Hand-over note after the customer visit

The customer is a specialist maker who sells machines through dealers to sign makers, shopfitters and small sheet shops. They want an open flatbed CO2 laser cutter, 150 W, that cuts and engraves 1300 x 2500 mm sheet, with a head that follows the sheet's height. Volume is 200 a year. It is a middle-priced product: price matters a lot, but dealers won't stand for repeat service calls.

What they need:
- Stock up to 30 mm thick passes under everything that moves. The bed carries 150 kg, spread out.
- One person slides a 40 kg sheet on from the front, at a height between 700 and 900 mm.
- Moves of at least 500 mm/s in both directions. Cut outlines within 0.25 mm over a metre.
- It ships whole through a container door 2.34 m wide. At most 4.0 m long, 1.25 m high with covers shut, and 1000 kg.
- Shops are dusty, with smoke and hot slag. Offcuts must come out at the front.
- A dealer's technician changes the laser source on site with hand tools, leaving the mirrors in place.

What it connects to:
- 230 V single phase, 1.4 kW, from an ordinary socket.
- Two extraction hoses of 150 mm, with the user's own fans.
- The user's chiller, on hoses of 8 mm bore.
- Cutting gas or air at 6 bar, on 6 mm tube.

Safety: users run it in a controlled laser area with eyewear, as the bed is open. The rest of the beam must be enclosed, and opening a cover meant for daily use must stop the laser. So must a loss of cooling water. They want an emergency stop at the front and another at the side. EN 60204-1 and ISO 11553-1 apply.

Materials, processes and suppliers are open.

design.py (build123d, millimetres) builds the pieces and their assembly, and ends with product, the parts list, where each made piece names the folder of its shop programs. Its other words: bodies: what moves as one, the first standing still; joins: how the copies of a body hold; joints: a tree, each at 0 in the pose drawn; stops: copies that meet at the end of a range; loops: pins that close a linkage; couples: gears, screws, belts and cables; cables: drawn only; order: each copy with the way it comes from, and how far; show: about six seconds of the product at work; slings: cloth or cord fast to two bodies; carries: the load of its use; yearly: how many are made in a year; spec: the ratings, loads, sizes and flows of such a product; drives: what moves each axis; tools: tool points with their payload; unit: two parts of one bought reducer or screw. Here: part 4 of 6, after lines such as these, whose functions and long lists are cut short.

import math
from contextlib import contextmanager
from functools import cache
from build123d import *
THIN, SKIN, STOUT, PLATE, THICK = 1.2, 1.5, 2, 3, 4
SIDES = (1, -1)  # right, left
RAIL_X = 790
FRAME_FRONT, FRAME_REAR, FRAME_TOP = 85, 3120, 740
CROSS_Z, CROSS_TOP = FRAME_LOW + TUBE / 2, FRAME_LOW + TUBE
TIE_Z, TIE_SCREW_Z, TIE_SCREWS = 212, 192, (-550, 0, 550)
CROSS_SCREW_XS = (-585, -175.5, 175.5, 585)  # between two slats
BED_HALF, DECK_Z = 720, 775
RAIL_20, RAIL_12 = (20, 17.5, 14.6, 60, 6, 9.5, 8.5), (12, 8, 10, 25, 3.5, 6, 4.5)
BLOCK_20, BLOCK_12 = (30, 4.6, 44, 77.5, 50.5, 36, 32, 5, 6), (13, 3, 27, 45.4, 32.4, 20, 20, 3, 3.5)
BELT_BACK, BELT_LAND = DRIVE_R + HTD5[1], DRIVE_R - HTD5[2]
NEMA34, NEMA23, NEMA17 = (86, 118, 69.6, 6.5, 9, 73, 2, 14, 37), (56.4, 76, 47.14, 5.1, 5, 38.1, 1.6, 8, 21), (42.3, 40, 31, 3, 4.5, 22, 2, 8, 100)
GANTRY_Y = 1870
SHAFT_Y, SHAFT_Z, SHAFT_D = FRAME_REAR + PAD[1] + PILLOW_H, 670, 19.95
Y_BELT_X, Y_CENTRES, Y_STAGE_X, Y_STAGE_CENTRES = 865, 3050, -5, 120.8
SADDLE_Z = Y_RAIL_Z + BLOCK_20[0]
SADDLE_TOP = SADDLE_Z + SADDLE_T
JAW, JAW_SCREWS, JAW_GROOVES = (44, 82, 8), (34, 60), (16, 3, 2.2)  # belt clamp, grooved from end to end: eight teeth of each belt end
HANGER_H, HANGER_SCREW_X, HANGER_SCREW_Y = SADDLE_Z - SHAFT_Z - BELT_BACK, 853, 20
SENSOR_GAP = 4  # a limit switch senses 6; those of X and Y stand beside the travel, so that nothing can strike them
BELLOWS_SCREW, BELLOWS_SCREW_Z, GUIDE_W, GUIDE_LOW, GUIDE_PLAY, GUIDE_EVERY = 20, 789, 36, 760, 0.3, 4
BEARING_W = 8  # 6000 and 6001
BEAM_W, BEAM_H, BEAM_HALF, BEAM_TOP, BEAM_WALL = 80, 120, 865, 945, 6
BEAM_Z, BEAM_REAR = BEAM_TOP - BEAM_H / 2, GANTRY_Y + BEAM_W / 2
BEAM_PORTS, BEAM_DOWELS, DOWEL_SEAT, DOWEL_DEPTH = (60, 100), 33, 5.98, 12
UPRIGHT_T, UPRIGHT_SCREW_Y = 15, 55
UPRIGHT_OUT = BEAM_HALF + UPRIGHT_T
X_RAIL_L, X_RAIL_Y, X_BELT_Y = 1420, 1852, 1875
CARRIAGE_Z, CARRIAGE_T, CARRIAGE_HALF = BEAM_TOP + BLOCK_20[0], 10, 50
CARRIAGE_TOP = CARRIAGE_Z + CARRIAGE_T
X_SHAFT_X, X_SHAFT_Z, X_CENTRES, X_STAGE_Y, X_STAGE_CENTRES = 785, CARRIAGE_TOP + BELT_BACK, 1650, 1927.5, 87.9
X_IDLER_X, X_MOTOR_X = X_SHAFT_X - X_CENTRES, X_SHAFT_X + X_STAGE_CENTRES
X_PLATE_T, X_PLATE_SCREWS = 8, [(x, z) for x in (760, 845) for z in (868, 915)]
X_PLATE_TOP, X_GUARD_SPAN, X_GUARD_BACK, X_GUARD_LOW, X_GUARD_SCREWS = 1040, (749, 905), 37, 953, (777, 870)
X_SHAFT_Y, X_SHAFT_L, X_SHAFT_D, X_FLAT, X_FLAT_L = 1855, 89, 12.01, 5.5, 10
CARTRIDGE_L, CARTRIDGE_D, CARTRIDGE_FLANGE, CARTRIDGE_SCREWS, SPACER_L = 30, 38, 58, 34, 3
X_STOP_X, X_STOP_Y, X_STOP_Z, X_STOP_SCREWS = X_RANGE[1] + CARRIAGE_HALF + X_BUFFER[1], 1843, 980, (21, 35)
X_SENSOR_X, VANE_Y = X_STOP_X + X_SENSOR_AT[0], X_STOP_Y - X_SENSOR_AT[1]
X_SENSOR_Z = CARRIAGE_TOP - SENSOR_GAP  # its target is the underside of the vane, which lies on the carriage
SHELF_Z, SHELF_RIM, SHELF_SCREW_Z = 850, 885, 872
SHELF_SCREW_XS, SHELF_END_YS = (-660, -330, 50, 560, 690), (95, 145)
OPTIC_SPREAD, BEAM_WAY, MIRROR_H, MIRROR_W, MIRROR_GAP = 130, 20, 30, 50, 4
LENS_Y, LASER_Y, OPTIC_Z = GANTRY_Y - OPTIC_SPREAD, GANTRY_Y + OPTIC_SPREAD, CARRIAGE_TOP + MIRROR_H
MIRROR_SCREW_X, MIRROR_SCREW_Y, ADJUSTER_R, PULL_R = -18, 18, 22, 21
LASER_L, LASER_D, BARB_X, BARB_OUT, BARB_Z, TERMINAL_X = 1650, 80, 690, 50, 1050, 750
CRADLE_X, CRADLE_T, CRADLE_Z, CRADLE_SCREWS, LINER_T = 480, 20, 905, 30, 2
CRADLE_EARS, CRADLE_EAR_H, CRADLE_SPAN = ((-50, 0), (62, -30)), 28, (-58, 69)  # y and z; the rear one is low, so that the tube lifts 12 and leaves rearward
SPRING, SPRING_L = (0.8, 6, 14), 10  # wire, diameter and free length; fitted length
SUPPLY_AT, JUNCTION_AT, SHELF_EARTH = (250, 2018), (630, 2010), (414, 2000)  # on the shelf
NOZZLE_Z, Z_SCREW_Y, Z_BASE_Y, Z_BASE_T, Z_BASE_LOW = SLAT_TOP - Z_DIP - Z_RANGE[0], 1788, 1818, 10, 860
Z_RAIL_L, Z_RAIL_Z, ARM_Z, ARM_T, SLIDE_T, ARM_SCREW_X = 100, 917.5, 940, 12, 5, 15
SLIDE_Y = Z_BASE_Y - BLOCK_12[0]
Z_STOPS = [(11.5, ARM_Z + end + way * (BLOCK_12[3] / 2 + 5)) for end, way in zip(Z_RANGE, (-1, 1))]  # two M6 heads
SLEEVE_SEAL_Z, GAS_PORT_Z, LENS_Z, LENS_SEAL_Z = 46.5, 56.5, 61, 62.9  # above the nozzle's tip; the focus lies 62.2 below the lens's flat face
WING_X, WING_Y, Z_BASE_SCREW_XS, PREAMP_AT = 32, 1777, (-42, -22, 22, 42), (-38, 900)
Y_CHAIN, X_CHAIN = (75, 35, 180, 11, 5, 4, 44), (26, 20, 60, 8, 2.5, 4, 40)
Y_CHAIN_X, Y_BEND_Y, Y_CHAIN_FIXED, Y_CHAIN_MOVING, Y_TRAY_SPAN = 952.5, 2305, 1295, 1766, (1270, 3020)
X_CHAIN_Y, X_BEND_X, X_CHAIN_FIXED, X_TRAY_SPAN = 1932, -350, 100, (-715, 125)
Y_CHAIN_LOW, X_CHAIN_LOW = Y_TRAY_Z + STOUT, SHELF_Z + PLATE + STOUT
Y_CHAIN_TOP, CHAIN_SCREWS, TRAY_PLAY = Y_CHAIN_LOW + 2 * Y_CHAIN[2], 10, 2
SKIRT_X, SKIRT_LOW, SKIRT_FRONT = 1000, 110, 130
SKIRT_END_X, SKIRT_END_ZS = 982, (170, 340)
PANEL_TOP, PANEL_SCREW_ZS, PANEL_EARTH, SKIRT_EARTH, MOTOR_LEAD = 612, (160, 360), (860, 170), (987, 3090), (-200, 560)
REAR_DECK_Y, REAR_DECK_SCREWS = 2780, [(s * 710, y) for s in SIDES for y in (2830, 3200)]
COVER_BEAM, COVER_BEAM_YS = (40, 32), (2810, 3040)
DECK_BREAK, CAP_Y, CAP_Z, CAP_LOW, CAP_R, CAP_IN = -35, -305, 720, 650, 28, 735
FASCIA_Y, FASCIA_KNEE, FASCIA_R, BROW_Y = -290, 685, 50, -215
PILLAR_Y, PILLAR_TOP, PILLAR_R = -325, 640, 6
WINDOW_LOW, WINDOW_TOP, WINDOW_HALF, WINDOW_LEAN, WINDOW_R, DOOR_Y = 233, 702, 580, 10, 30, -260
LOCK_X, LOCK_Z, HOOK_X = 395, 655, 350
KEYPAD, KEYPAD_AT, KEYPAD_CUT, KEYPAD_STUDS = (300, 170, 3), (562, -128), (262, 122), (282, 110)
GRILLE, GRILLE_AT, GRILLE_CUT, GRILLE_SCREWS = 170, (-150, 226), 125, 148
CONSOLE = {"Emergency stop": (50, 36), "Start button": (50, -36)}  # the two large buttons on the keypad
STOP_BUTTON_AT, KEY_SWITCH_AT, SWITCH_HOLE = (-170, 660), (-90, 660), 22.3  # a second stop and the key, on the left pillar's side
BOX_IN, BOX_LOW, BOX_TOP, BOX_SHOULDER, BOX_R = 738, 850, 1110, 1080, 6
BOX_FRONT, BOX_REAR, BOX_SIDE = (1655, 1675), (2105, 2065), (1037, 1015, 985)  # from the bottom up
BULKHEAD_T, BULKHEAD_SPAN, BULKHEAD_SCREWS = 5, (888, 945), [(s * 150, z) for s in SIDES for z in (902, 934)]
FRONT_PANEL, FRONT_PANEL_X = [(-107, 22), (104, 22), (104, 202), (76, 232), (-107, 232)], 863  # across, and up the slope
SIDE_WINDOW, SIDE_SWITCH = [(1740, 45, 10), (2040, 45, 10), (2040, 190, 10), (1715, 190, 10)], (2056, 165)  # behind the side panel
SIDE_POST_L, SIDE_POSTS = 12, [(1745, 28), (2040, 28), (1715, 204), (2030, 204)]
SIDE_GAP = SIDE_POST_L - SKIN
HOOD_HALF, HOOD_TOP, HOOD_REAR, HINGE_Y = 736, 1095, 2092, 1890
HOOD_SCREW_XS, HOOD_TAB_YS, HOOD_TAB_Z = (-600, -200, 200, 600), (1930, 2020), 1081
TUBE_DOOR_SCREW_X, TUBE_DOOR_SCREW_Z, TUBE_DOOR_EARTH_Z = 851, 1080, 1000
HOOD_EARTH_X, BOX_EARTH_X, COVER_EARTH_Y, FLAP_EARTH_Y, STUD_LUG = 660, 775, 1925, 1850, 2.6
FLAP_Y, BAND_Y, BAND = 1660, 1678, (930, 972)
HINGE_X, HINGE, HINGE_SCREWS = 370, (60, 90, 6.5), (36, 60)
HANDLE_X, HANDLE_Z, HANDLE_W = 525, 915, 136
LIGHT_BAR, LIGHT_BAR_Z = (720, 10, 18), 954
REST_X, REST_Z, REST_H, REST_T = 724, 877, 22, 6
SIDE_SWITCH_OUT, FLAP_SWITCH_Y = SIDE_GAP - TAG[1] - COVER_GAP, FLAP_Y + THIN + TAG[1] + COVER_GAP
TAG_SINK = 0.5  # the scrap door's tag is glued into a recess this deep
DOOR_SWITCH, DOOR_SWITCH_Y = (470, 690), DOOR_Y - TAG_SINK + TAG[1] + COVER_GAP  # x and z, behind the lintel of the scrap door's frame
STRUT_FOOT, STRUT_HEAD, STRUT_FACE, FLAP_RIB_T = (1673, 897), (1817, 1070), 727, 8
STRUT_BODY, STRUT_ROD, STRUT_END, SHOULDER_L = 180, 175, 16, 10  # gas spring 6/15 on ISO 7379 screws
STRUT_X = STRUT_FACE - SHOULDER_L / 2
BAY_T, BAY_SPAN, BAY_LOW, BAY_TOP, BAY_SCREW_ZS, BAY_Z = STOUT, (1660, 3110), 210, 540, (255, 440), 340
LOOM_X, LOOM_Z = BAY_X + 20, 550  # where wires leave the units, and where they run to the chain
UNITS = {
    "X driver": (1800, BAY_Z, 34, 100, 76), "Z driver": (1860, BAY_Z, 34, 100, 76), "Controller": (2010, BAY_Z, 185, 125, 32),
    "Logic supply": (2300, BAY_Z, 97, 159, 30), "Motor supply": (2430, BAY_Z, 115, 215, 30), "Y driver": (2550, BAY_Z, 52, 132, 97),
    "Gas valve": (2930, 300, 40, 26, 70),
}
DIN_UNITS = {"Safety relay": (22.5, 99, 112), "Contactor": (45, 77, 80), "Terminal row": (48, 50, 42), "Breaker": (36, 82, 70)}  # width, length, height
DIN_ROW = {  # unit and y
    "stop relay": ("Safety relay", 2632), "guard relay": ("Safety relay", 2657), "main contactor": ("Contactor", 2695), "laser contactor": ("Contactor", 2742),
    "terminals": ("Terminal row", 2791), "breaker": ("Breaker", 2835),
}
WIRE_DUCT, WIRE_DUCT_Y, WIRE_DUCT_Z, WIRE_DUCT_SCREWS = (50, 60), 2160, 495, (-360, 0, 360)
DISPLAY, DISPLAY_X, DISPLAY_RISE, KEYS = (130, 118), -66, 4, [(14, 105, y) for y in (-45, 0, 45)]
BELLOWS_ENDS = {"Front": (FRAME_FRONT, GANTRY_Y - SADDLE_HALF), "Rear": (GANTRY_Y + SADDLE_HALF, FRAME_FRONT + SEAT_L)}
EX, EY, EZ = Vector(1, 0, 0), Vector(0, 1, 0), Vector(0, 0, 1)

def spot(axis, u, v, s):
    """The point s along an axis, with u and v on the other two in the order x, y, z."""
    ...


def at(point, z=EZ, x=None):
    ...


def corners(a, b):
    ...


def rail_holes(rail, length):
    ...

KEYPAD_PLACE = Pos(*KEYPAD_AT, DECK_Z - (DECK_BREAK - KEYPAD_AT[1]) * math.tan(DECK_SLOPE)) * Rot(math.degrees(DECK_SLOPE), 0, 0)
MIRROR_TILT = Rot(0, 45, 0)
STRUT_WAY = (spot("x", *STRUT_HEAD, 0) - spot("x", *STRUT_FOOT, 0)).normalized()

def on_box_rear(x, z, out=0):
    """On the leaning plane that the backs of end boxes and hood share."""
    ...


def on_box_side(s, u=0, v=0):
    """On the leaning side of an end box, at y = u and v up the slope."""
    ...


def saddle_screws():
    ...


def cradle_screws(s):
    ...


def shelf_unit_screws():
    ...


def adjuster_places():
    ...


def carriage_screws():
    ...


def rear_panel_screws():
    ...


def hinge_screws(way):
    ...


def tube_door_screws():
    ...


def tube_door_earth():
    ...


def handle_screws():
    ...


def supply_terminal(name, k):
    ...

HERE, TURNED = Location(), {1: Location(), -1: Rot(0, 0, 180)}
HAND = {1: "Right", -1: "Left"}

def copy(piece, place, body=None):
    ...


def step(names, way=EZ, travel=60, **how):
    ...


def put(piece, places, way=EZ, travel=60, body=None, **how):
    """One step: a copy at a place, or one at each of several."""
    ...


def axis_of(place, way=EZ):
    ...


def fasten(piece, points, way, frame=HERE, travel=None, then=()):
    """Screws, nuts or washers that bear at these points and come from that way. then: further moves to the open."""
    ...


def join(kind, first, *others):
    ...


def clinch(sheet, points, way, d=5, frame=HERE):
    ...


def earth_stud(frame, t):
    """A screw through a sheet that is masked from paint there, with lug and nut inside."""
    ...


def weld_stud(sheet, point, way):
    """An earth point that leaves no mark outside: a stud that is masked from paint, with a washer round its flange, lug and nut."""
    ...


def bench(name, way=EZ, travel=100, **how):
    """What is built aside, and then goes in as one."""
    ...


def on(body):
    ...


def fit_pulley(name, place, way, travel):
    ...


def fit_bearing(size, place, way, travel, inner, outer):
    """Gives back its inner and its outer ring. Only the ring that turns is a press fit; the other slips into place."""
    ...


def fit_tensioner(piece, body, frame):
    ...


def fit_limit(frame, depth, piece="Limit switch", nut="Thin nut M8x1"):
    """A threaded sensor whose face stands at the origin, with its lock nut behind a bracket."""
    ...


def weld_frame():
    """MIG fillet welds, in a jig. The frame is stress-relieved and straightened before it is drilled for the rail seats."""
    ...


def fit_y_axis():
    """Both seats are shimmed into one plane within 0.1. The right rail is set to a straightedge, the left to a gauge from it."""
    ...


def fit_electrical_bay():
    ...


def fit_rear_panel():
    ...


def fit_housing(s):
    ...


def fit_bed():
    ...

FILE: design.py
def fit_mirror(name, frame):
    tilted = frame * MIRROR_TILT
    out = axis_of(tilted)
    with bench(name, axis_of(frame)):
        put("Mirror block", frame)
        with bench(f"{name} plate", out):
            put("Mirror plate", tilted)
            put("Mirror", tilted, out)
            put("Lock ring", tilted * Pos(0, 0, 3), out)
            for k, place in enumerate(adjuster_places()):
                with bench(f"{name} adjuster {k + 1}", out, 20):
                    put("Adjuster", tilted * place * Pos(0, 0, -MIRROR_GAP))
                    put("Thin nut M4x0.5", tilted * place * Pos(0, 0, 10), -out, 20)
        fasten("Mirror spring", [(0, s * PULL_R, 10) for s in SIDES], EZ, tilted)
        fasten("Cap screw M3x30", [(0, s * PULL_R, 10 + SPRING_L) for s in SIDES], EZ, tilted)


def fit_x_drive():
    with bench("X drive", EZ, 250):
        put("X drive plate", Pos(0, BEAM_REAR, 0))
        cartridge = at((X_SHAFT_X, BEAM_REAR + X_PLATE_T, X_SHAFT_Z), -EY)
        with bench("X spindle", -EY):
            put("Bearing cartridge", cartridge)
            with bench("X shaft and bearing", EY), on("X shaft"):
                shaft = put("X shaft", at((X_SHAFT_X, X_SHAFT_Y, X_SHAFT_Z), EY))
                rear, _ = fit_bearing(6001, cartridge, EY, 40, "X shaft", "gantry")
                put("Shaft sleeve", cartridge * Pos(0, 0, BEARING_W), -EY)
            front, _ = fit_bearing(6001, cartridge * Pos(0, 0, CARTRIDGE_L - BEARING_W), -EY, 50, "X shaft", "gantry")
            join("press", shaft, rear, front)
        fasten("Cap screw M4x14", [(*p, X_PLATE_T + 6) for p in corners(CARTRIDGE_SCREWS, CARTRIDGE_SCREWS)], EZ, cartridge, 30)
        motor = at((X_MOTOR_X, BEAM_REAR, X_SHAFT_Z), EY)
        with bench("X motor", -EY):
            step([copy("X stator", motor), copy("X rotor", motor, "X rotor")])
            with on("X rotor"):
                fit_pulley("X pinion", at((X_MOTOR_X, X_STAGE_Y, X_SHAFT_Z), -EY), EY, 30)
        fasten("Cap screw M4x20", [(*p, -NEMA23[4]) for p in corners(NEMA23[2], NEMA23[2])], -EZ, motor, 95)
        fasten("Nut M4", [(*p, X_PLATE_T) for p in corners(NEMA23[2], NEMA23[2])], EZ, motor, 25)
        with on("X shaft"):
            for name, y, z, way in (("X drive pulley", X_BELT_Y, CARTRIDGE_L, -EY), ("X wheel", X_STAGE_Y, -SPACER_L, EY)):
                put("Spacer ring", cartridge * Pos(0, 0, z), way)
                fit_pulley(name, at((X_SHAFT_X, y, X_SHAFT_Z), way), way, 60)
    with bench("X tensioner", EZ, 250):
        put("X idler plate", Pos(0, BEAM_REAR, 0))
        fit_tensioner("X idler", "X idler", at((X_IDLER_X, BEAM_REAR, X_SHAFT_Z), -EY))
    fasten("Cap screw M6x16", [(s * x, BEAM_REAR + X_PLATE_T, z) for s in SIDES for x, z in X_PLATE_SCREWS], EY)
    put("X motor belt", at((X_SHAFT_X, X_STAGE_Y, X_SHAFT_Z), EY), in_place="wound")  # endless: it is slipped over both pulleys with the motor slid in
    put("X belt guard", Pos(0, BEAM_REAR, 0), EZ, 120)
    fasten("Button screw M4x8", [(x, BEAM_REAR + X_PLATE_T / 2, X_PLATE_TOP + THIN) for x in X_GUARD_SCREWS], EZ)

def fit_head():
    with bench("head", EZ, 250), on("carriage"):
        put("Z base", Pos(0, Z_BASE_Y, 0))
        rail = at((0, Z_BASE_Y, Z_RAIL_Z), -EY, EZ)
        put("Z rail", rail, -EY)
        fasten("Cap screw M3x10", [(x, 0, RAIL_12[1] - RAIL_12[6]) for x in rail_holes(RAIL_12, Z_RAIL_L)], EZ, rail)
        put("Z block", at((0, Z_BASE_Y, ARM_Z), -EY, EZ), EZ, 70, "lens slide")
        fasten("Cap screw M6x10", [(x, Z_BASE_Y, z) for x, z in Z_STOPS], -EY)
        put("Height sensor box", at((PREAMP_AT[0], Z_BASE_Y, PREAMP_AT[1]), -EY), -EY)
        fasten("Cap screw M3x10", [(PREAMP_AT[0], Z_BASE_Y - 3, PREAMP_AT[1] + s * 26) for s in SIDES], -EY)
        tip, arm_top = Pos(0, LENS_Y, NOZZLE_Z), ARM_Z + ARM_T / 2
        with on("lens slide"):
            with bench("lens arm", -EY):
                put("Lens arm", Pos(0, LENS_Y, ARM_Z))
                put("Slide plate", at((0, SLIDE_Y - SLIDE_T, ARM_Z), EY), EY)
                fasten("Sunk screw M4x12", [(s * ARM_SCREW_X, SLIDE_Y, ARM_Z) for s in SIDES], EY)
            fasten("Cap screw M3x8", [(u, SLIDE_Y - SLIDE_T, ARM_Z + v) for u, v in corners(BLOCK_12[6], BLOCK_12[5])], -EY)
            put("Z nut", Pos(0, Z_SCREW_Y, arm_top))
            fasten("Cap screw M3x10", [(s * 8, Z_SCREW_Y, arm_top + 3.5) for s in SIDES], EZ)
            put("Red pointer", Pos(-WING_X, WING_Y, arm_top - 30), -EZ)
            fasten("Thin nut M8x1", [(-WING_X, WING_Y, arm_top - ARM_T)], -EZ, travel=30)
            put("Lens barrel", tip, -EZ)
            with bench("lens cell", -EZ, 30):
                put("Lens holder", tip)
                put("Lens", tip * Pos(0, 0, LENS_Z))
                put("Lens seal", tip * Pos(0, 0, LENS_SEAL_Z))
                put("Lock ring", tip * Pos(0, 0, LENS_Z + 3))
                with bench("nozzle sleeve", -EZ, 30):
                    put("Focus sleeve", tip)
                    put("Focus nut", tip, -EZ)
                    put("Lens seal", tip * Pos(0, 0, SLEEVE_SEAL_Z))
                    put("Ceramic ring", tip, -EZ)  # in a crash it breaks first
                    put("Nozzle", tip, -EZ)
            put("Gas fitting", tip * at((20, 0, GAS_PORT_Z), EX), EX)
        with bench("carriage plate", EZ, 120):
            put("Carriage plate", Pos(0, 0, CARRIAGE_Z))
            put("Beam tube", Pos(0, LENS_Y, CARRIAGE_Z), -EZ)
            fit_mirror("third mirror", Pos(0, LENS_Y, OPTIC_Z))
            fasten("Cap screw M4x16", [(MIRROR_SCREW_X, LENS_Y + s * MIRROR_SCREW_Y, CARRIAGE_Z) for s in SIDES], -EZ)
            fit_limit(Pos(WING_X, WING_Y, arm_top + SENSOR_GAP), CARRIAGE_TOP - arm_top - SENSOR_GAP)
            motor = at((0, Z_SCREW_Y, CARRIAGE_TOP), -EZ)
            step([copy("Z stator", motor), copy("Z screw", motor, "Z screw")], EZ, 130)
            fasten("Cap screw M3x14", [(*p, CARRIAGE_T) for p in corners(NEMA17[2], NEMA17[2])], EZ, motor)
            put("X chain end", at((0, X_CHAIN_Y, CARRIAGE_Z), -EZ), -EZ)
            fasten("Cap screw M4x14", [(s * CHAIN_SCREWS, X_CHAIN_Y, CARRIAGE_TOP) for s in SIDES], EZ)
        put("X vane", Pos(0, VANE_Y, CARRIAGE_TOP))
        fasten("Cap screw M5x25", [(x, Z_BASE_Y + Z_BASE_T / 2, CARRIAGE_TOP + STOUT) for x in Z_BASE_SCREW_XS], EZ)
    with on("carriage"):
        fasten("Cap screw M5x10", [(*p, CARRIAGE_TOP - 5.4) for p in carriage_screws()], EZ)
        put("X belt", at((X_SHAFT_X, X_BELT_Y, X_SHAFT_Z), EY, -EX), body="gantry", in_place="threaded")
        jaw = at((0, X_BELT_Y, X_SHAFT_Z - BELT_LAND), EZ, EY)
        put("Belt jaw", jaw, path=[[0, 0, 12], [0, 120, 0]])
        fasten("Cap screw M5x20", [(*p, JAW[2]) for p in corners(*JAW_SCREWS)], EZ, jaw)


def fit_gantry():
    with bench("gantry", path=[[0, 0, 400]]):
        put("Gantry beam", Pos(0, GANTRY_Y, BEAM_Z))
        rail = Pos(0, X_RAIL_Y, BEAM_TOP)
        put("X rail", rail)
        fasten("Cap screw M5x20", [(x, 0, RAIL_20[1] - RAIL_20[6]) for x in rail_holes(RAIL_20, X_RAIL_L)], EZ, rail)
        put("X block", rail, EX, 950, "carriage")
        for s in SIDES:
            stop, z = Pos(s * X_STOP_X, X_STOP_Y, BEAM_TOP) * TURNED[s], X_STOP_Z - BEAM_TOP
            put("X stop", stop)
            fasten("Cap screw M5x10", [(d, 0, THICK) for d in X_STOP_SCREWS], EZ, stop)
            put("Buffer", stop * at((0, 0, z), -EX), EX * -s, 15)
            fit_limit(at((s * X_SENSOR_X, VANE_Y, X_SENSOR_Z), -EZ), X_SENSOR_Z - BEAM_TOP)
            join("press", "Gantry beam-1", *put("Dowel 6x20", [at((s * (BEAM_HALF - 10), GANTRY_Y + u * BEAM_DOWELS, BEAM_Z), EX * s) for u in SIDES], EX * s))
            with bench(f"{HAND[s].lower()} upright", EX * s, 150):
                saddle = Pos(s * RAIL_X, GANTRY_Y, SADDLE_Z) * TURNED[s]
                put("Saddle", saddle)
                put("Belt hanger", Pos(s * Y_BELT_X, GANTRY_Y, SADDLE_Z - HANGER_H) * TURNED[s], -EZ)
                fasten("Cap screw M6x30", [(s * HANGER_SCREW_X, GANTRY_Y + u * HANGER_SCREW_Y, SADDLE_TOP) for u in SIDES], EZ)
                put("Upright", Pos(s * BEAM_HALF, GANTRY_Y, 0) * TURNED[s])
                fasten("Cap screw M8x30", [(s * (BEAM_HALF + UPRIGHT_T / 2), GANTRY_Y + u * UPRIGHT_SCREW_Y, SADDLE_Z) for u in SIDES], -EZ)
            fasten("Cap screw M8x30", [(s * (UPRIGHT_OUT - 8.5), GANTRY_Y + y, BEAM_Z + z) for y, z in corners(*BEAM_PORTS)], EX * s)
        fit_x_drive()
        fit_head()
    for end in SIDES:
        fasten("Cap screw M5x20", [(s * RAIL_X + u, GANTRY_Y + v, SADDLE_TOP) for s in SIDES for u, v in saddle_screws() if v * end > 0], EZ, then=[EY * end * 300])
    for s in SIDES:
        jaw = at((s * Y_BELT_X, GANTRY_Y, SHAFT_Z + BELT_LAND), -EZ)
        put("Belt jaw", jaw, path=[[0, 0, -5], [s * 40, 0, 0]])
        fasten("Cap screw M5x20", [(*p, JAW[2]) for p in corners(*JAW_SCREWS)], EZ, jaw, 20)


def fit_bellows():
    for (stretch, (near, far)), fixed in zip(BELLOWS_ENDS.items(), SIDES):
        put(f"{stretch} bellows", [Pos(RAIL_X, near, 0), Pos(-RAIL_X, far, 0) * TURNED[-1]], in_place="opened")
        for y, facing in ((near, 1), (far, -1)):
            with on("frame" if facing == fixed else "gantry"):
                for s in SIDES:
                    fasten("Button screw M4x8", [(s * RAIL_X + u * BELLOWS_SCREW, y + facing * SKIN, BELLOWS_SCREW_Z) for u in SIDES], EY * facing, then=[-EZ * 15, EX * s * 300])


def fit_laser():
    floor = SHELF_Z + PLATE
    with bench("tube shelf", EY, 250):
        shelf = put("Tube shelf", HERE)
        join("weld", shelf, put("X chain tray", Pos(0, X_CHAIN_Y, floor)))  # spot welds
        clinch(shelf, [(x, HOOD_REAR - THIN - PLATE, SHELF_SCREW_Z) for x in HOOD_SCREW_XS], -EY)
        clinch(shelf, [(*p, SHELF_Z) for s in SIDES for p in cradle_screws(s)], -EZ)
        clinch(shelf, [(*p, SHELF_Z) for p in (*shelf_unit_screws(), SHELF_EARTH)], -EZ, 4)
        put("X chain end", Pos(X_CHAIN_FIXED, X_CHAIN_Y, X_CHAIN_LOW))
        fasten("Button screw M4x10", [(X_CHAIN_FIXED + s * CHAIN_SCREWS, X_CHAIN_Y, SHELF_Z) for s in SIDES], -EZ)
    fasten("Button screw M5x10", [(x, BEAM_REAR + PLATE, SHELF_SCREW_Z) for x in SHELF_SCREW_XS], EY)
    put("X chain bend", at((X_BEND_X, X_CHAIN_Y, X_CHAIN_LOW + X_CHAIN[2]), EY, -EX), EZ, 200, "X chain")
    for s in SIDES:
        fasten("Button screw M5x10", [(s * (BEAM_HALF - PLATE), GANTRY_Y + y, SHELF_SCREW_Z) for y in SHELF_END_YS], EX * -s)
        fit_mirror("first mirror" if s > 0 else "second mirror", at((-UPRIGHT_OUT - MIRROR_H, GANTRY_Y + s * OPTIC_SPREAD, OPTIC_Z), -EX, EY * s))
        fasten("Cap screw M4x20", [(-BEAM_HALF, GANTRY_Y + s * (OPTIC_SPREAD + MIRROR_SCREW_X), OPTIC_Z + u * MIRROR_SCREW_Y) for u in SIDES], EX)
        with bench(f"{HAND[s].lower()} cradle", EZ, 250):
            put("Cradle base", Pos(s * CRADLE_X, LASER_Y, floor))
            put("Tube cradle", Pos(s * CRADLE_X, LASER_Y, OPTIC_Z))
            fasten("Cap screw M5x16", [(s * CRADLE_X, LASER_Y + u * CRADLE_SCREWS, CRADLE_Z - STOUT) for u in SIDES], -EZ)
        fasten("Button screw M5x8", [(*p, floor + STOUT) for p in cradle_screws(s)], EZ)
    put("Laser supply", at((*SUPPLY_AT, floor), EZ, EY), EZ, 200)
    put("Junction box", Pos(*JUNCTION_AT, floor), EZ, 200)
    fasten("Button screw M4x10", [(*p, floor + 3) for p in shelf_unit_screws()], EZ)
    for piece, rise in (("Earth lug", 0), ("Button screw M4x8", 1)):
        fasten(piece, [(*SHELF_EARTH, floor + rise)], EZ)
    with bench("chain bracket", EX, 200):
        put("Chain bracket", HERE)
        put("Y chain end", at((Y_CHAIN_X, Y_CHAIN_MOVING, Y_CHAIN_TOP), -EZ, EY), -EZ)
        fasten("Button screw M4x8", [(Y_CHAIN_X, Y_CHAIN_MOVING + u * CHAIN_SCREWS, Y_CHAIN_TOP + THICK) for u in SIDES], EZ)
    fasten("Cap screw M4x20", [(BEAM_HALF, LENS_Y - MIRROR_SCREW_X, OPTIC_Z + u * MIRROR_SCREW_Y) for u in SIDES], -EX)
    put("Y chain bend", at((Y_CHAIN_X, Y_BEND_Y, Y_CHAIN_LOW + Y_CHAIN[2]), EX, EY), EZ, 400, "Y chain")
    with bench("laser tube", EZ, 150):
        tube = put("Laser tube", Pos(0, LASER_Y, OPTIC_Z))
        liners = put("Cradle liner", [at((s * CRADLE_X - CRADLE_T / 2, LASER_Y, OPTIC_Z), EX) for s in SIDES], in_place="wound")
        join("glue", tube, *liners)
    for cap, liner in zip(put("Cradle cap", [Pos(s * CRADLE_X, LASER_Y, OPTIC_Z) for s in SIDES]), liners):
        join("clamp", cap, liner)  # the cap seats on its cradle, so only the sponge presses the glass
    fasten("Cap screw M5x40", [(s * CRADLE_X, LASER_Y + y, OPTIC_Z + z + CRADLE_EAR_H) for s in SIDES for y, z in CRADLE_EARS], EZ)


def fit_gantry_covers():
    rise = Vector(0, BOX_FRONT[1] - BOX_FRONT[0], BOX_TOP - BOX_LOW)
    for s in SIDES:
        hand, out = HAND[s], EX * s
        with bench(f"{hand.lower()} end box", out, 400):
            box = put(f"{hand} end box", HERE)
            side = put(f"{hand} box side", HERE, out)
            join("weld", box, side, put("Bulkhead", Pos(s * (UPRIGHT_OUT + BULKHEAD_T / 2), 0, 0), -EZ, 120))
            cheek = put("Box cheek", Pos(s * (BOX_IN + STOUT / 2), 0, 0), -out)
            join("weld", cheek, box, put("Flap rest", Pos(s * REST_X, FLAP_Y + THIN, REST_Z), -out), put("Strut pad", at((s * STRUT_FACE, *STRUT_FOOT), out), -out))
            join("weld", box, put(f"{hand} front panel", at((s * FRONT_PANEL_X, BOX_FRONT[0], BOX_LOW), EX.cross(rise), EX), -EY))
            switch = on_box_side(s, *SIDE_SWITCH)
            join("press", side, *put(f"Standoff M3x{SIDE_POST_L}", [on_box_side(s, *p) * Pos(0, 0, -SKIN) for p in SIDE_POSTS], -axis_of(switch), 15))
            fit_limit(switch * at((0, 0, SIDE_SWITCH_OUT), -EZ), SIDE_SWITCH_OUT + SKIN, "Cover switch", "Switch nut")
            fasten("Switch nut", [(0, 0, 0)], EZ, switch)
            clinch(box, [(0, 0, -SKIN)], -EZ, 4, on_box_rear(s * TUBE_DOOR_SCREW_X, OPTIC_Z))
            clinch(cheek, [(s * (BOX_IN + STOUT), y, HOOD_TAB_Z) for y in HOOD_TAB_YS], out)
            weld_stud(box, (s * BOX_EARTH_X, COVER_EARTH_Y, BOX_TOP - SKIN), -EZ)
        for end in SIDES:
            fasten("Cap screw M5x20", [(s * BEAM_HALF, GANTRY_Y + y, z) for y, z in BULKHEAD_SCREWS if y * end > 0], -out, travel=160, then=[EY * end * 300])
        with bench(f"{hand.lower()} side panel", out):  # it comes off for the mirrors on the left and the X drive on the right
            panel = put(f"{hand} side panel", on_box_side(s))
            join("glue", panel, *fasten("Coded tag", [(0, 0, SIDE_GAP)], -EZ, switch))
        fasten("Button screw M3x6", [(s * u, v, SIDE_GAP + THIN) for u, v in SIDE_POSTS], EZ, on_box_side(s))
    fit_limit(at((REST_X, FLAP_SWITCH_Y, REST_Z), EY), FLAP_Y + THIN + REST_T - FLAP_SWITCH_Y, "Cover switch", "Switch nut")
    with bench("hood", EZ, 300):
        hood = put("Hood", HERE)
        clinch(hood, [(*p, HOOD_TOP - THIN) for p in hinge_screws(1)], -EZ)
        clinch(hood, [(x, 0, -THIN) for x in HOOD_SCREW_XS], -EZ, 4, on_box_rear(0, TUBE_DOOR_SCREW_Z))
        for s in SIDES:
            weld_stud(hood, (s * HOOD_EARTH_X, COVER_EARTH_Y, HOOD_TOP - THIN), -EZ)
    for s in SIDES:
        fasten("Hex screw M5x8", [(s * (BOX_IN - THIN), y, HOOD_TAB_Z) for y in HOOD_TAB_YS], EX * -s, then=[-EZ * 16, -EY * 450])
    with bench("tube door", EY):
        put("Tube door", HERE)
        earth_stud(tube_door_earth(), THIN)
    fasten("Button screw M5x8", [(x, HOOD_REAR, SHELF_SCREW_Z) for x in HOOD_SCREW_XS], EY)
    put("Button screw M4x6", tube_door_screws(), axis_of(tube_door_earth()), 10)


def fit_flap():
    def pin(s, place, parts):
        for piece, inward in parts:
            fasten(piece, [(s * (STRUT_FACE - inward), *place)], EX * -s, travel=22)

    under, over = [("Washer M6", 0)], [("Washer M6", SHOULDER_L - 1.6), ("Shoulder screw", 0)]
    for s in SIDES:
        pin(s, STRUT_FOOT, under)
    with bench("flap", path=[[0, -2, 0], [0, 0, 8], [0, -300, 0]]), on("flap"):
        flap = put("Flap", HERE)
        for s, hand in HAND.items():
            join("weld", flap, put("Flap rib", Pos(s * (STRUT_FACE + FLAP_RIB_T / 2), 0, 0), EX * s))
            pin(s, STRUT_HEAD, under)
            step([copy(f"Strut {part}", at((s * STRUT_X, *eye), STRUT_WAY * way, EX), f"{hand.lower()} strut {part}") for part, eye, way in (("tube", STRUT_HEAD, -1), ("rod", STRUT_FOOT, 1))],
                 path=[[-s * 20, 0, 0], [0, 300, -300]])
            pin(s, STRUT_HEAD, over)
        clinch(flap, [(*p, HOOD_TOP - THIN) for p in hinge_screws(-1)], -EZ)
        weld_stud(flap, (HOOD_EARTH_X, FLAP_EARTH_Y, HOOD_TOP - THIN), -EZ)
        join("glue", flap, *fasten("Coded tag", [(REST_X, FLAP_Y + THIN, REST_Z)], EY))
        join("glue", put("Flap strip", Pos(0, BAND_Y - LIGHT_BAR[1] / 2, LIGHT_BAR_Z), -EY), flap)
        put("Handle", [at((s * HANDLE_X, FLAP_Y, HANDLE_Z), -EY) for s in SIDES], -EY)
        fasten("Button screw M5x8", [(x, FLAP_Y + THIN, HANDLE_Z) for x in handle_screws()], EY)
    for s in SIDES:
        pin(s, STRUT_FOOT, over)
        hinge = Pos(s * HINGE_X, HINGE_Y, HOOD_TOP + HINGE[2])
        step([copy("Hinge fixed leaf", hinge), copy("Hinge moving leaf", hinge, "flap")])
    for way, body in ((1, "gantry"), (-1, "flap")):
        with on(body):
            fasten("Sunk screw M5x12", [(*p, HOOD_TOP + HINGE[2]) for p in hinge_screws(way)], EZ)


def fit_cabinet():
    with bench("cabinet", -EY, 500):
        deck, fascia = put("Deck", HERE), put("Fascia", HERE, -EZ, 150)
        reveal = put("Door reveal", HERE, path=[[0, 0, -60], [0, 100, 0]])
        join("weld", fascia, deck, reveal)
        frame = put("Door frame", Pos(0, DOOR_Y, 0), -EZ, 700)
        join("weld", frame, reveal, put("Door switch seat", Pos(spot("y", *DOOR_SWITCH, DOOR_Y + SKIN)), EY))
        for s in SIDES:
            join("weld", put("Cap cheek", Pos(s * (CAP_IN + SKIN / 2), 0, 0), EX * s, 300), deck, fascia)
            edge = put("Pillar edge", Pos(0, (FASCIA_Y + PILLAR_Y + SKIN) / 2, 0) * TURNED[s], -EY)
            join("weld", edge, fascia)
            join("weld", put(f"{HAND[s]} pillar", HERE, EX * s, 300), deck, edge)
        for s in SIDES:
            fan = at((s * SKIRT_X, *GRILLE_AT), EX * s, EY * s)
            put("Filter fan", fan, EX * s)
            fasten("Button screw M4x6", [(*p, -SKIN) for p in corners(GRILLE_SCREWS, GRILLE_SCREWS)], -EZ, fan)
        for piece, p in (("Emergency stop", STOP_BUTTON_AT), ("Key switch", KEY_SWITCH_AT)):
            put(piece, at((-SKIRT_X, *p), -EX), -EX)
            put(f"{piece} contacts", at((SKIN - SKIRT_X, *p), -EX), EX)
        join("glue", *step([copy("Keypad", KEYPAD_PLACE), copy("Display", KEYPAD_PLACE * Pos(DISPLAY_X, 0, 0))], axis_of(KEYPAD_PLACE)))  # one unit as sold
        fasten("Nut M4", [(*p, -STOUT) for p in corners(*KEYPAD_STUDS)], -EZ, KEYPAD_PLACE)
        for piece, p in CONSOLE.items():
            put(piece, KEYPAD_PLACE * Pos(*p, KEYPAD[2]), axis_of(KEYPAD_PLACE))
            put(f"{piece} contacts", KEYPAD_PLACE * Pos(*p, 0), -axis_of(KEYPAD_PLACE))
        fit_limit(at(spot("y", *DOOR_SWITCH, DOOR_SWITCH_Y), EY), DOOR_Y + SKIN + REST_T - DOOR_SWITCH_Y, "Cover switch", "Switch nut")
    fasten("Cap screw M6x12", [(x, FRAME_FRONT - STOUT, CROSS_Z) for x in CROSS_SCREW_XS], -EY)
    with bench("door", turn={"at": [0, DOOR_Y - STOUT, WINDOW_LOW], "axis": [1, 0, 0], "angle": 2}, path=[[0, 0, 12], [0, -200, 0]]):
        door = put("Door", Pos(0, DOOR_Y, 0))
        join("weld", door, *put("Door hook", [Pos(s * HOOK_X, DOOR_Y, WINDOW_LOW + 25) for s in SIDES], EY))
        join("glue", door, *fasten("Coded tag", [spot("y", *DOOR_SWITCH, DOOR_Y - TAG_SINK)], EY))
    for s in SIDES:
        lock = at((s * LOCK_X, DOOR_Y - STOUT, LOCK_Z), -EY, EZ)
        put("Cam lock", lock, -EY)
        fasten("Lock nut M19", [(0, 0, -STOUT)], -EZ, lock, 20)
        put("Lock cam", lock, EY, 20)
        fasten("Button screw M5x8", [(0, 0, -18)], -EZ, lock)


def fit_skirts_and_rear():
    """A skirt slides into the ribs' hooks, and two screws at each end hold it: so the electrical bay opens."""
    for s in SIDES:
        with bench(f"{HAND[s].lower()} skirt", EX * s, 150):
            skirt = put(f"{HAND[s]} skirt", HERE)
            for y, way in ((SKIRT_FRONT + SKIN, EY), (FRAME_REAR - SKIN, -EY)):
                clinch(skirt, [(s * SKIRT_END_X, y, z) for z in SKIRT_END_ZS], way)
            if s > 0:
                earth_stud(at((*SKIRT_EARTH, SKIRT_LOW), -EZ), SKIN)
        fasten("Button screw M5x8", [(s * SKIRT_END_X, SKIRT_FRONT - SKIN, z) for z in SKIRT_END_ZS], -EY)
    fasten("Button screw M5x8", [(x, FRAME_REAR + SKIN, z) for x, z in rear_panel_screws() if abs(x) > RAIL_X], EY)
    with bench("rear cover", EY, 550):
        join("weld", put("Rear cover", HERE), *put("Cover beam", [Pos(0, y, DECK_Z) for y in COVER_BEAM_YS], -EZ))
    fasten("Button screw M4x6", [(*p, DECK_Z + SKIN) for p in REAR_DECK_SCREWS], EZ)


weld_frame()
fit_electrical_bay()
fit_rear_panel()
fit_y_axis()
fit_bed()
with on("gantry"):
    fit_gantry()
fit_bellows()
for side in SIDES:
    fit_housing(side)
with on("gantry"):
    fit_laser()
    fit_gantry_covers()
    fit_flap()
fit_cabinet()
fit_skirts_and_rear()


# ---------------------------------------------------------------- cables and hoses

def laid(d, body, *points):
    """A run through corner points, each rounded to a little over three diameters."""
    points = [Vector(p) for p in points]
    ways = [(b - a).normalized() for a, b in zip(points, points[1:])]
    marks = [(points[0], ways[0])]
    for corner, before, after in zip(points[1:], ways, ways[1:]):
        setback = 3.3 * d * math.tan(math.radians(before.get_angle(after) / 2))
        marks += [(corner - before * setback, before), (corner + after * setback, after)]
    return [[body, list(p), list(way)] for p, way in [*marks, (points[-1], ways[-1])]]


def round_bend(body, chain, centre, outward, tier=0):
    """From the lower run of a chain, round its bend, into the upper run."""
    turns = [math.radians(angle) for angle in range(0, 181, 45)]
    return [[body, list(Vector(centre) + (outward * math.sin(a) - EZ * math.cos(a)) * (chain[2] - chain[1] / 2 - tier)), list(outward * math.cos(a) + EZ * math.sin(a))] for a in turns]


Y_RUNS, X_RUNS = [(low + chain[1] / 2, low + 2 * chain[2] - chain[1] / 2) for low, chain in ((Y_CHAIN_LOW, Y_CHAIN), (X_CHAIN_LOW, X_CHAIN))]


def x_bend(y):
    return round_bend("X chain", X_CHAIN, (X_BEND_X, y, sum(X_RUNS) / 2), -EX)


def to_gantry(d, lane, bay, inboard, gantry, tier=0):
    """From the bay, or from under the bed ahead of it, through the Y chain in a lane, back over it and inboard at y = inboard. tier: how far inside the bend it lies."""
    x, low, turn, runs = Y_CHAIN_X + lane, LOOM_Z - tier, Y_CHAIN_FIXED - 80 - tier, (Y_RUNS[0] + tier, Y_RUNS[1] - tier)
    u, v, w = bay[-1]
    into_lane = [(u, v, low), (u, 1720, low), (x, 1600, low)] if v > BAY_SPAN[0] else [(x, v, w), (x, v, low)]
    below = laid(d, "frame", *bay, *into_lane, (x, turn, low), (x, turn, runs[0]), (x, Y_CHAIN_FIXED, runs[0]))
    above = laid(d, "gantry", (x, Y_CHAIN_MOVING, runs[1]), (x, 1695 - tier, runs[1]), (x, 1695 - tier, BARB_Z + tier), (x, inboard, BARB_Z + tier), *gantry)
    return below + round_bend("Y chain", Y_CHAIN, (x, Y_BEND_Y, sum(Y_RUNS) / 2), EY, tier) + above


def to_cabinet(d, start, x, ahead, *cabinet):
    """From a terminal, along the front duct in the lane x, as far as y = ahead."""
    z = TIE_SCREW_Z - WIRE_DUCT[0] / 2 + STOUT + d / 2
    return laid(d, "frame", start, (*start[:2], start[2] - 16), (x + 20, start[1], start[2] - 38), (x + 20, start[1] - 50, z + 30), (x, start[1] - 110, z), (x, ahead, z), *cabinet)


def to_head(d, y, x, z, *head, lean=0):
    return x_bend(y) + laid(d, "carriage", (0, y, X_RUNS[1]), (x, y, X_RUNS[1]), (x, y - lean, z), *head)


def terminal(name, end, along=0, x=LOOM_X):
    """A point on the upper (1) or lower (-1) end of a unit in the bay."""
    y, z, _, length, _ = UNITS[name] if name in UNITS else (DIN_ROW[name][1], BAY_Z, *DIN_UNITS[DIN_ROW[name][0]])
    return x, y + along, z + end * length / 2


def supply(name, k):
    return terminal(name, -1, supply_terminal(name, k))


def jumper(d, a, b, z, aside=0):
    """Between two terminals at the height z; aside: how far it swings out to pass other wires."""
    swing = [(p[0] + aside, p[1] + math.copysign(40, q[1] - p[1]), z) for p, q in ((a, b), (b, a)) if aside]
    return laid(d, "frame", a, (*a[:2], z), *swing, (*b[:2], z), b)


def leaving(a, z, *onward):
    return a, (*a[:2], z), *onward
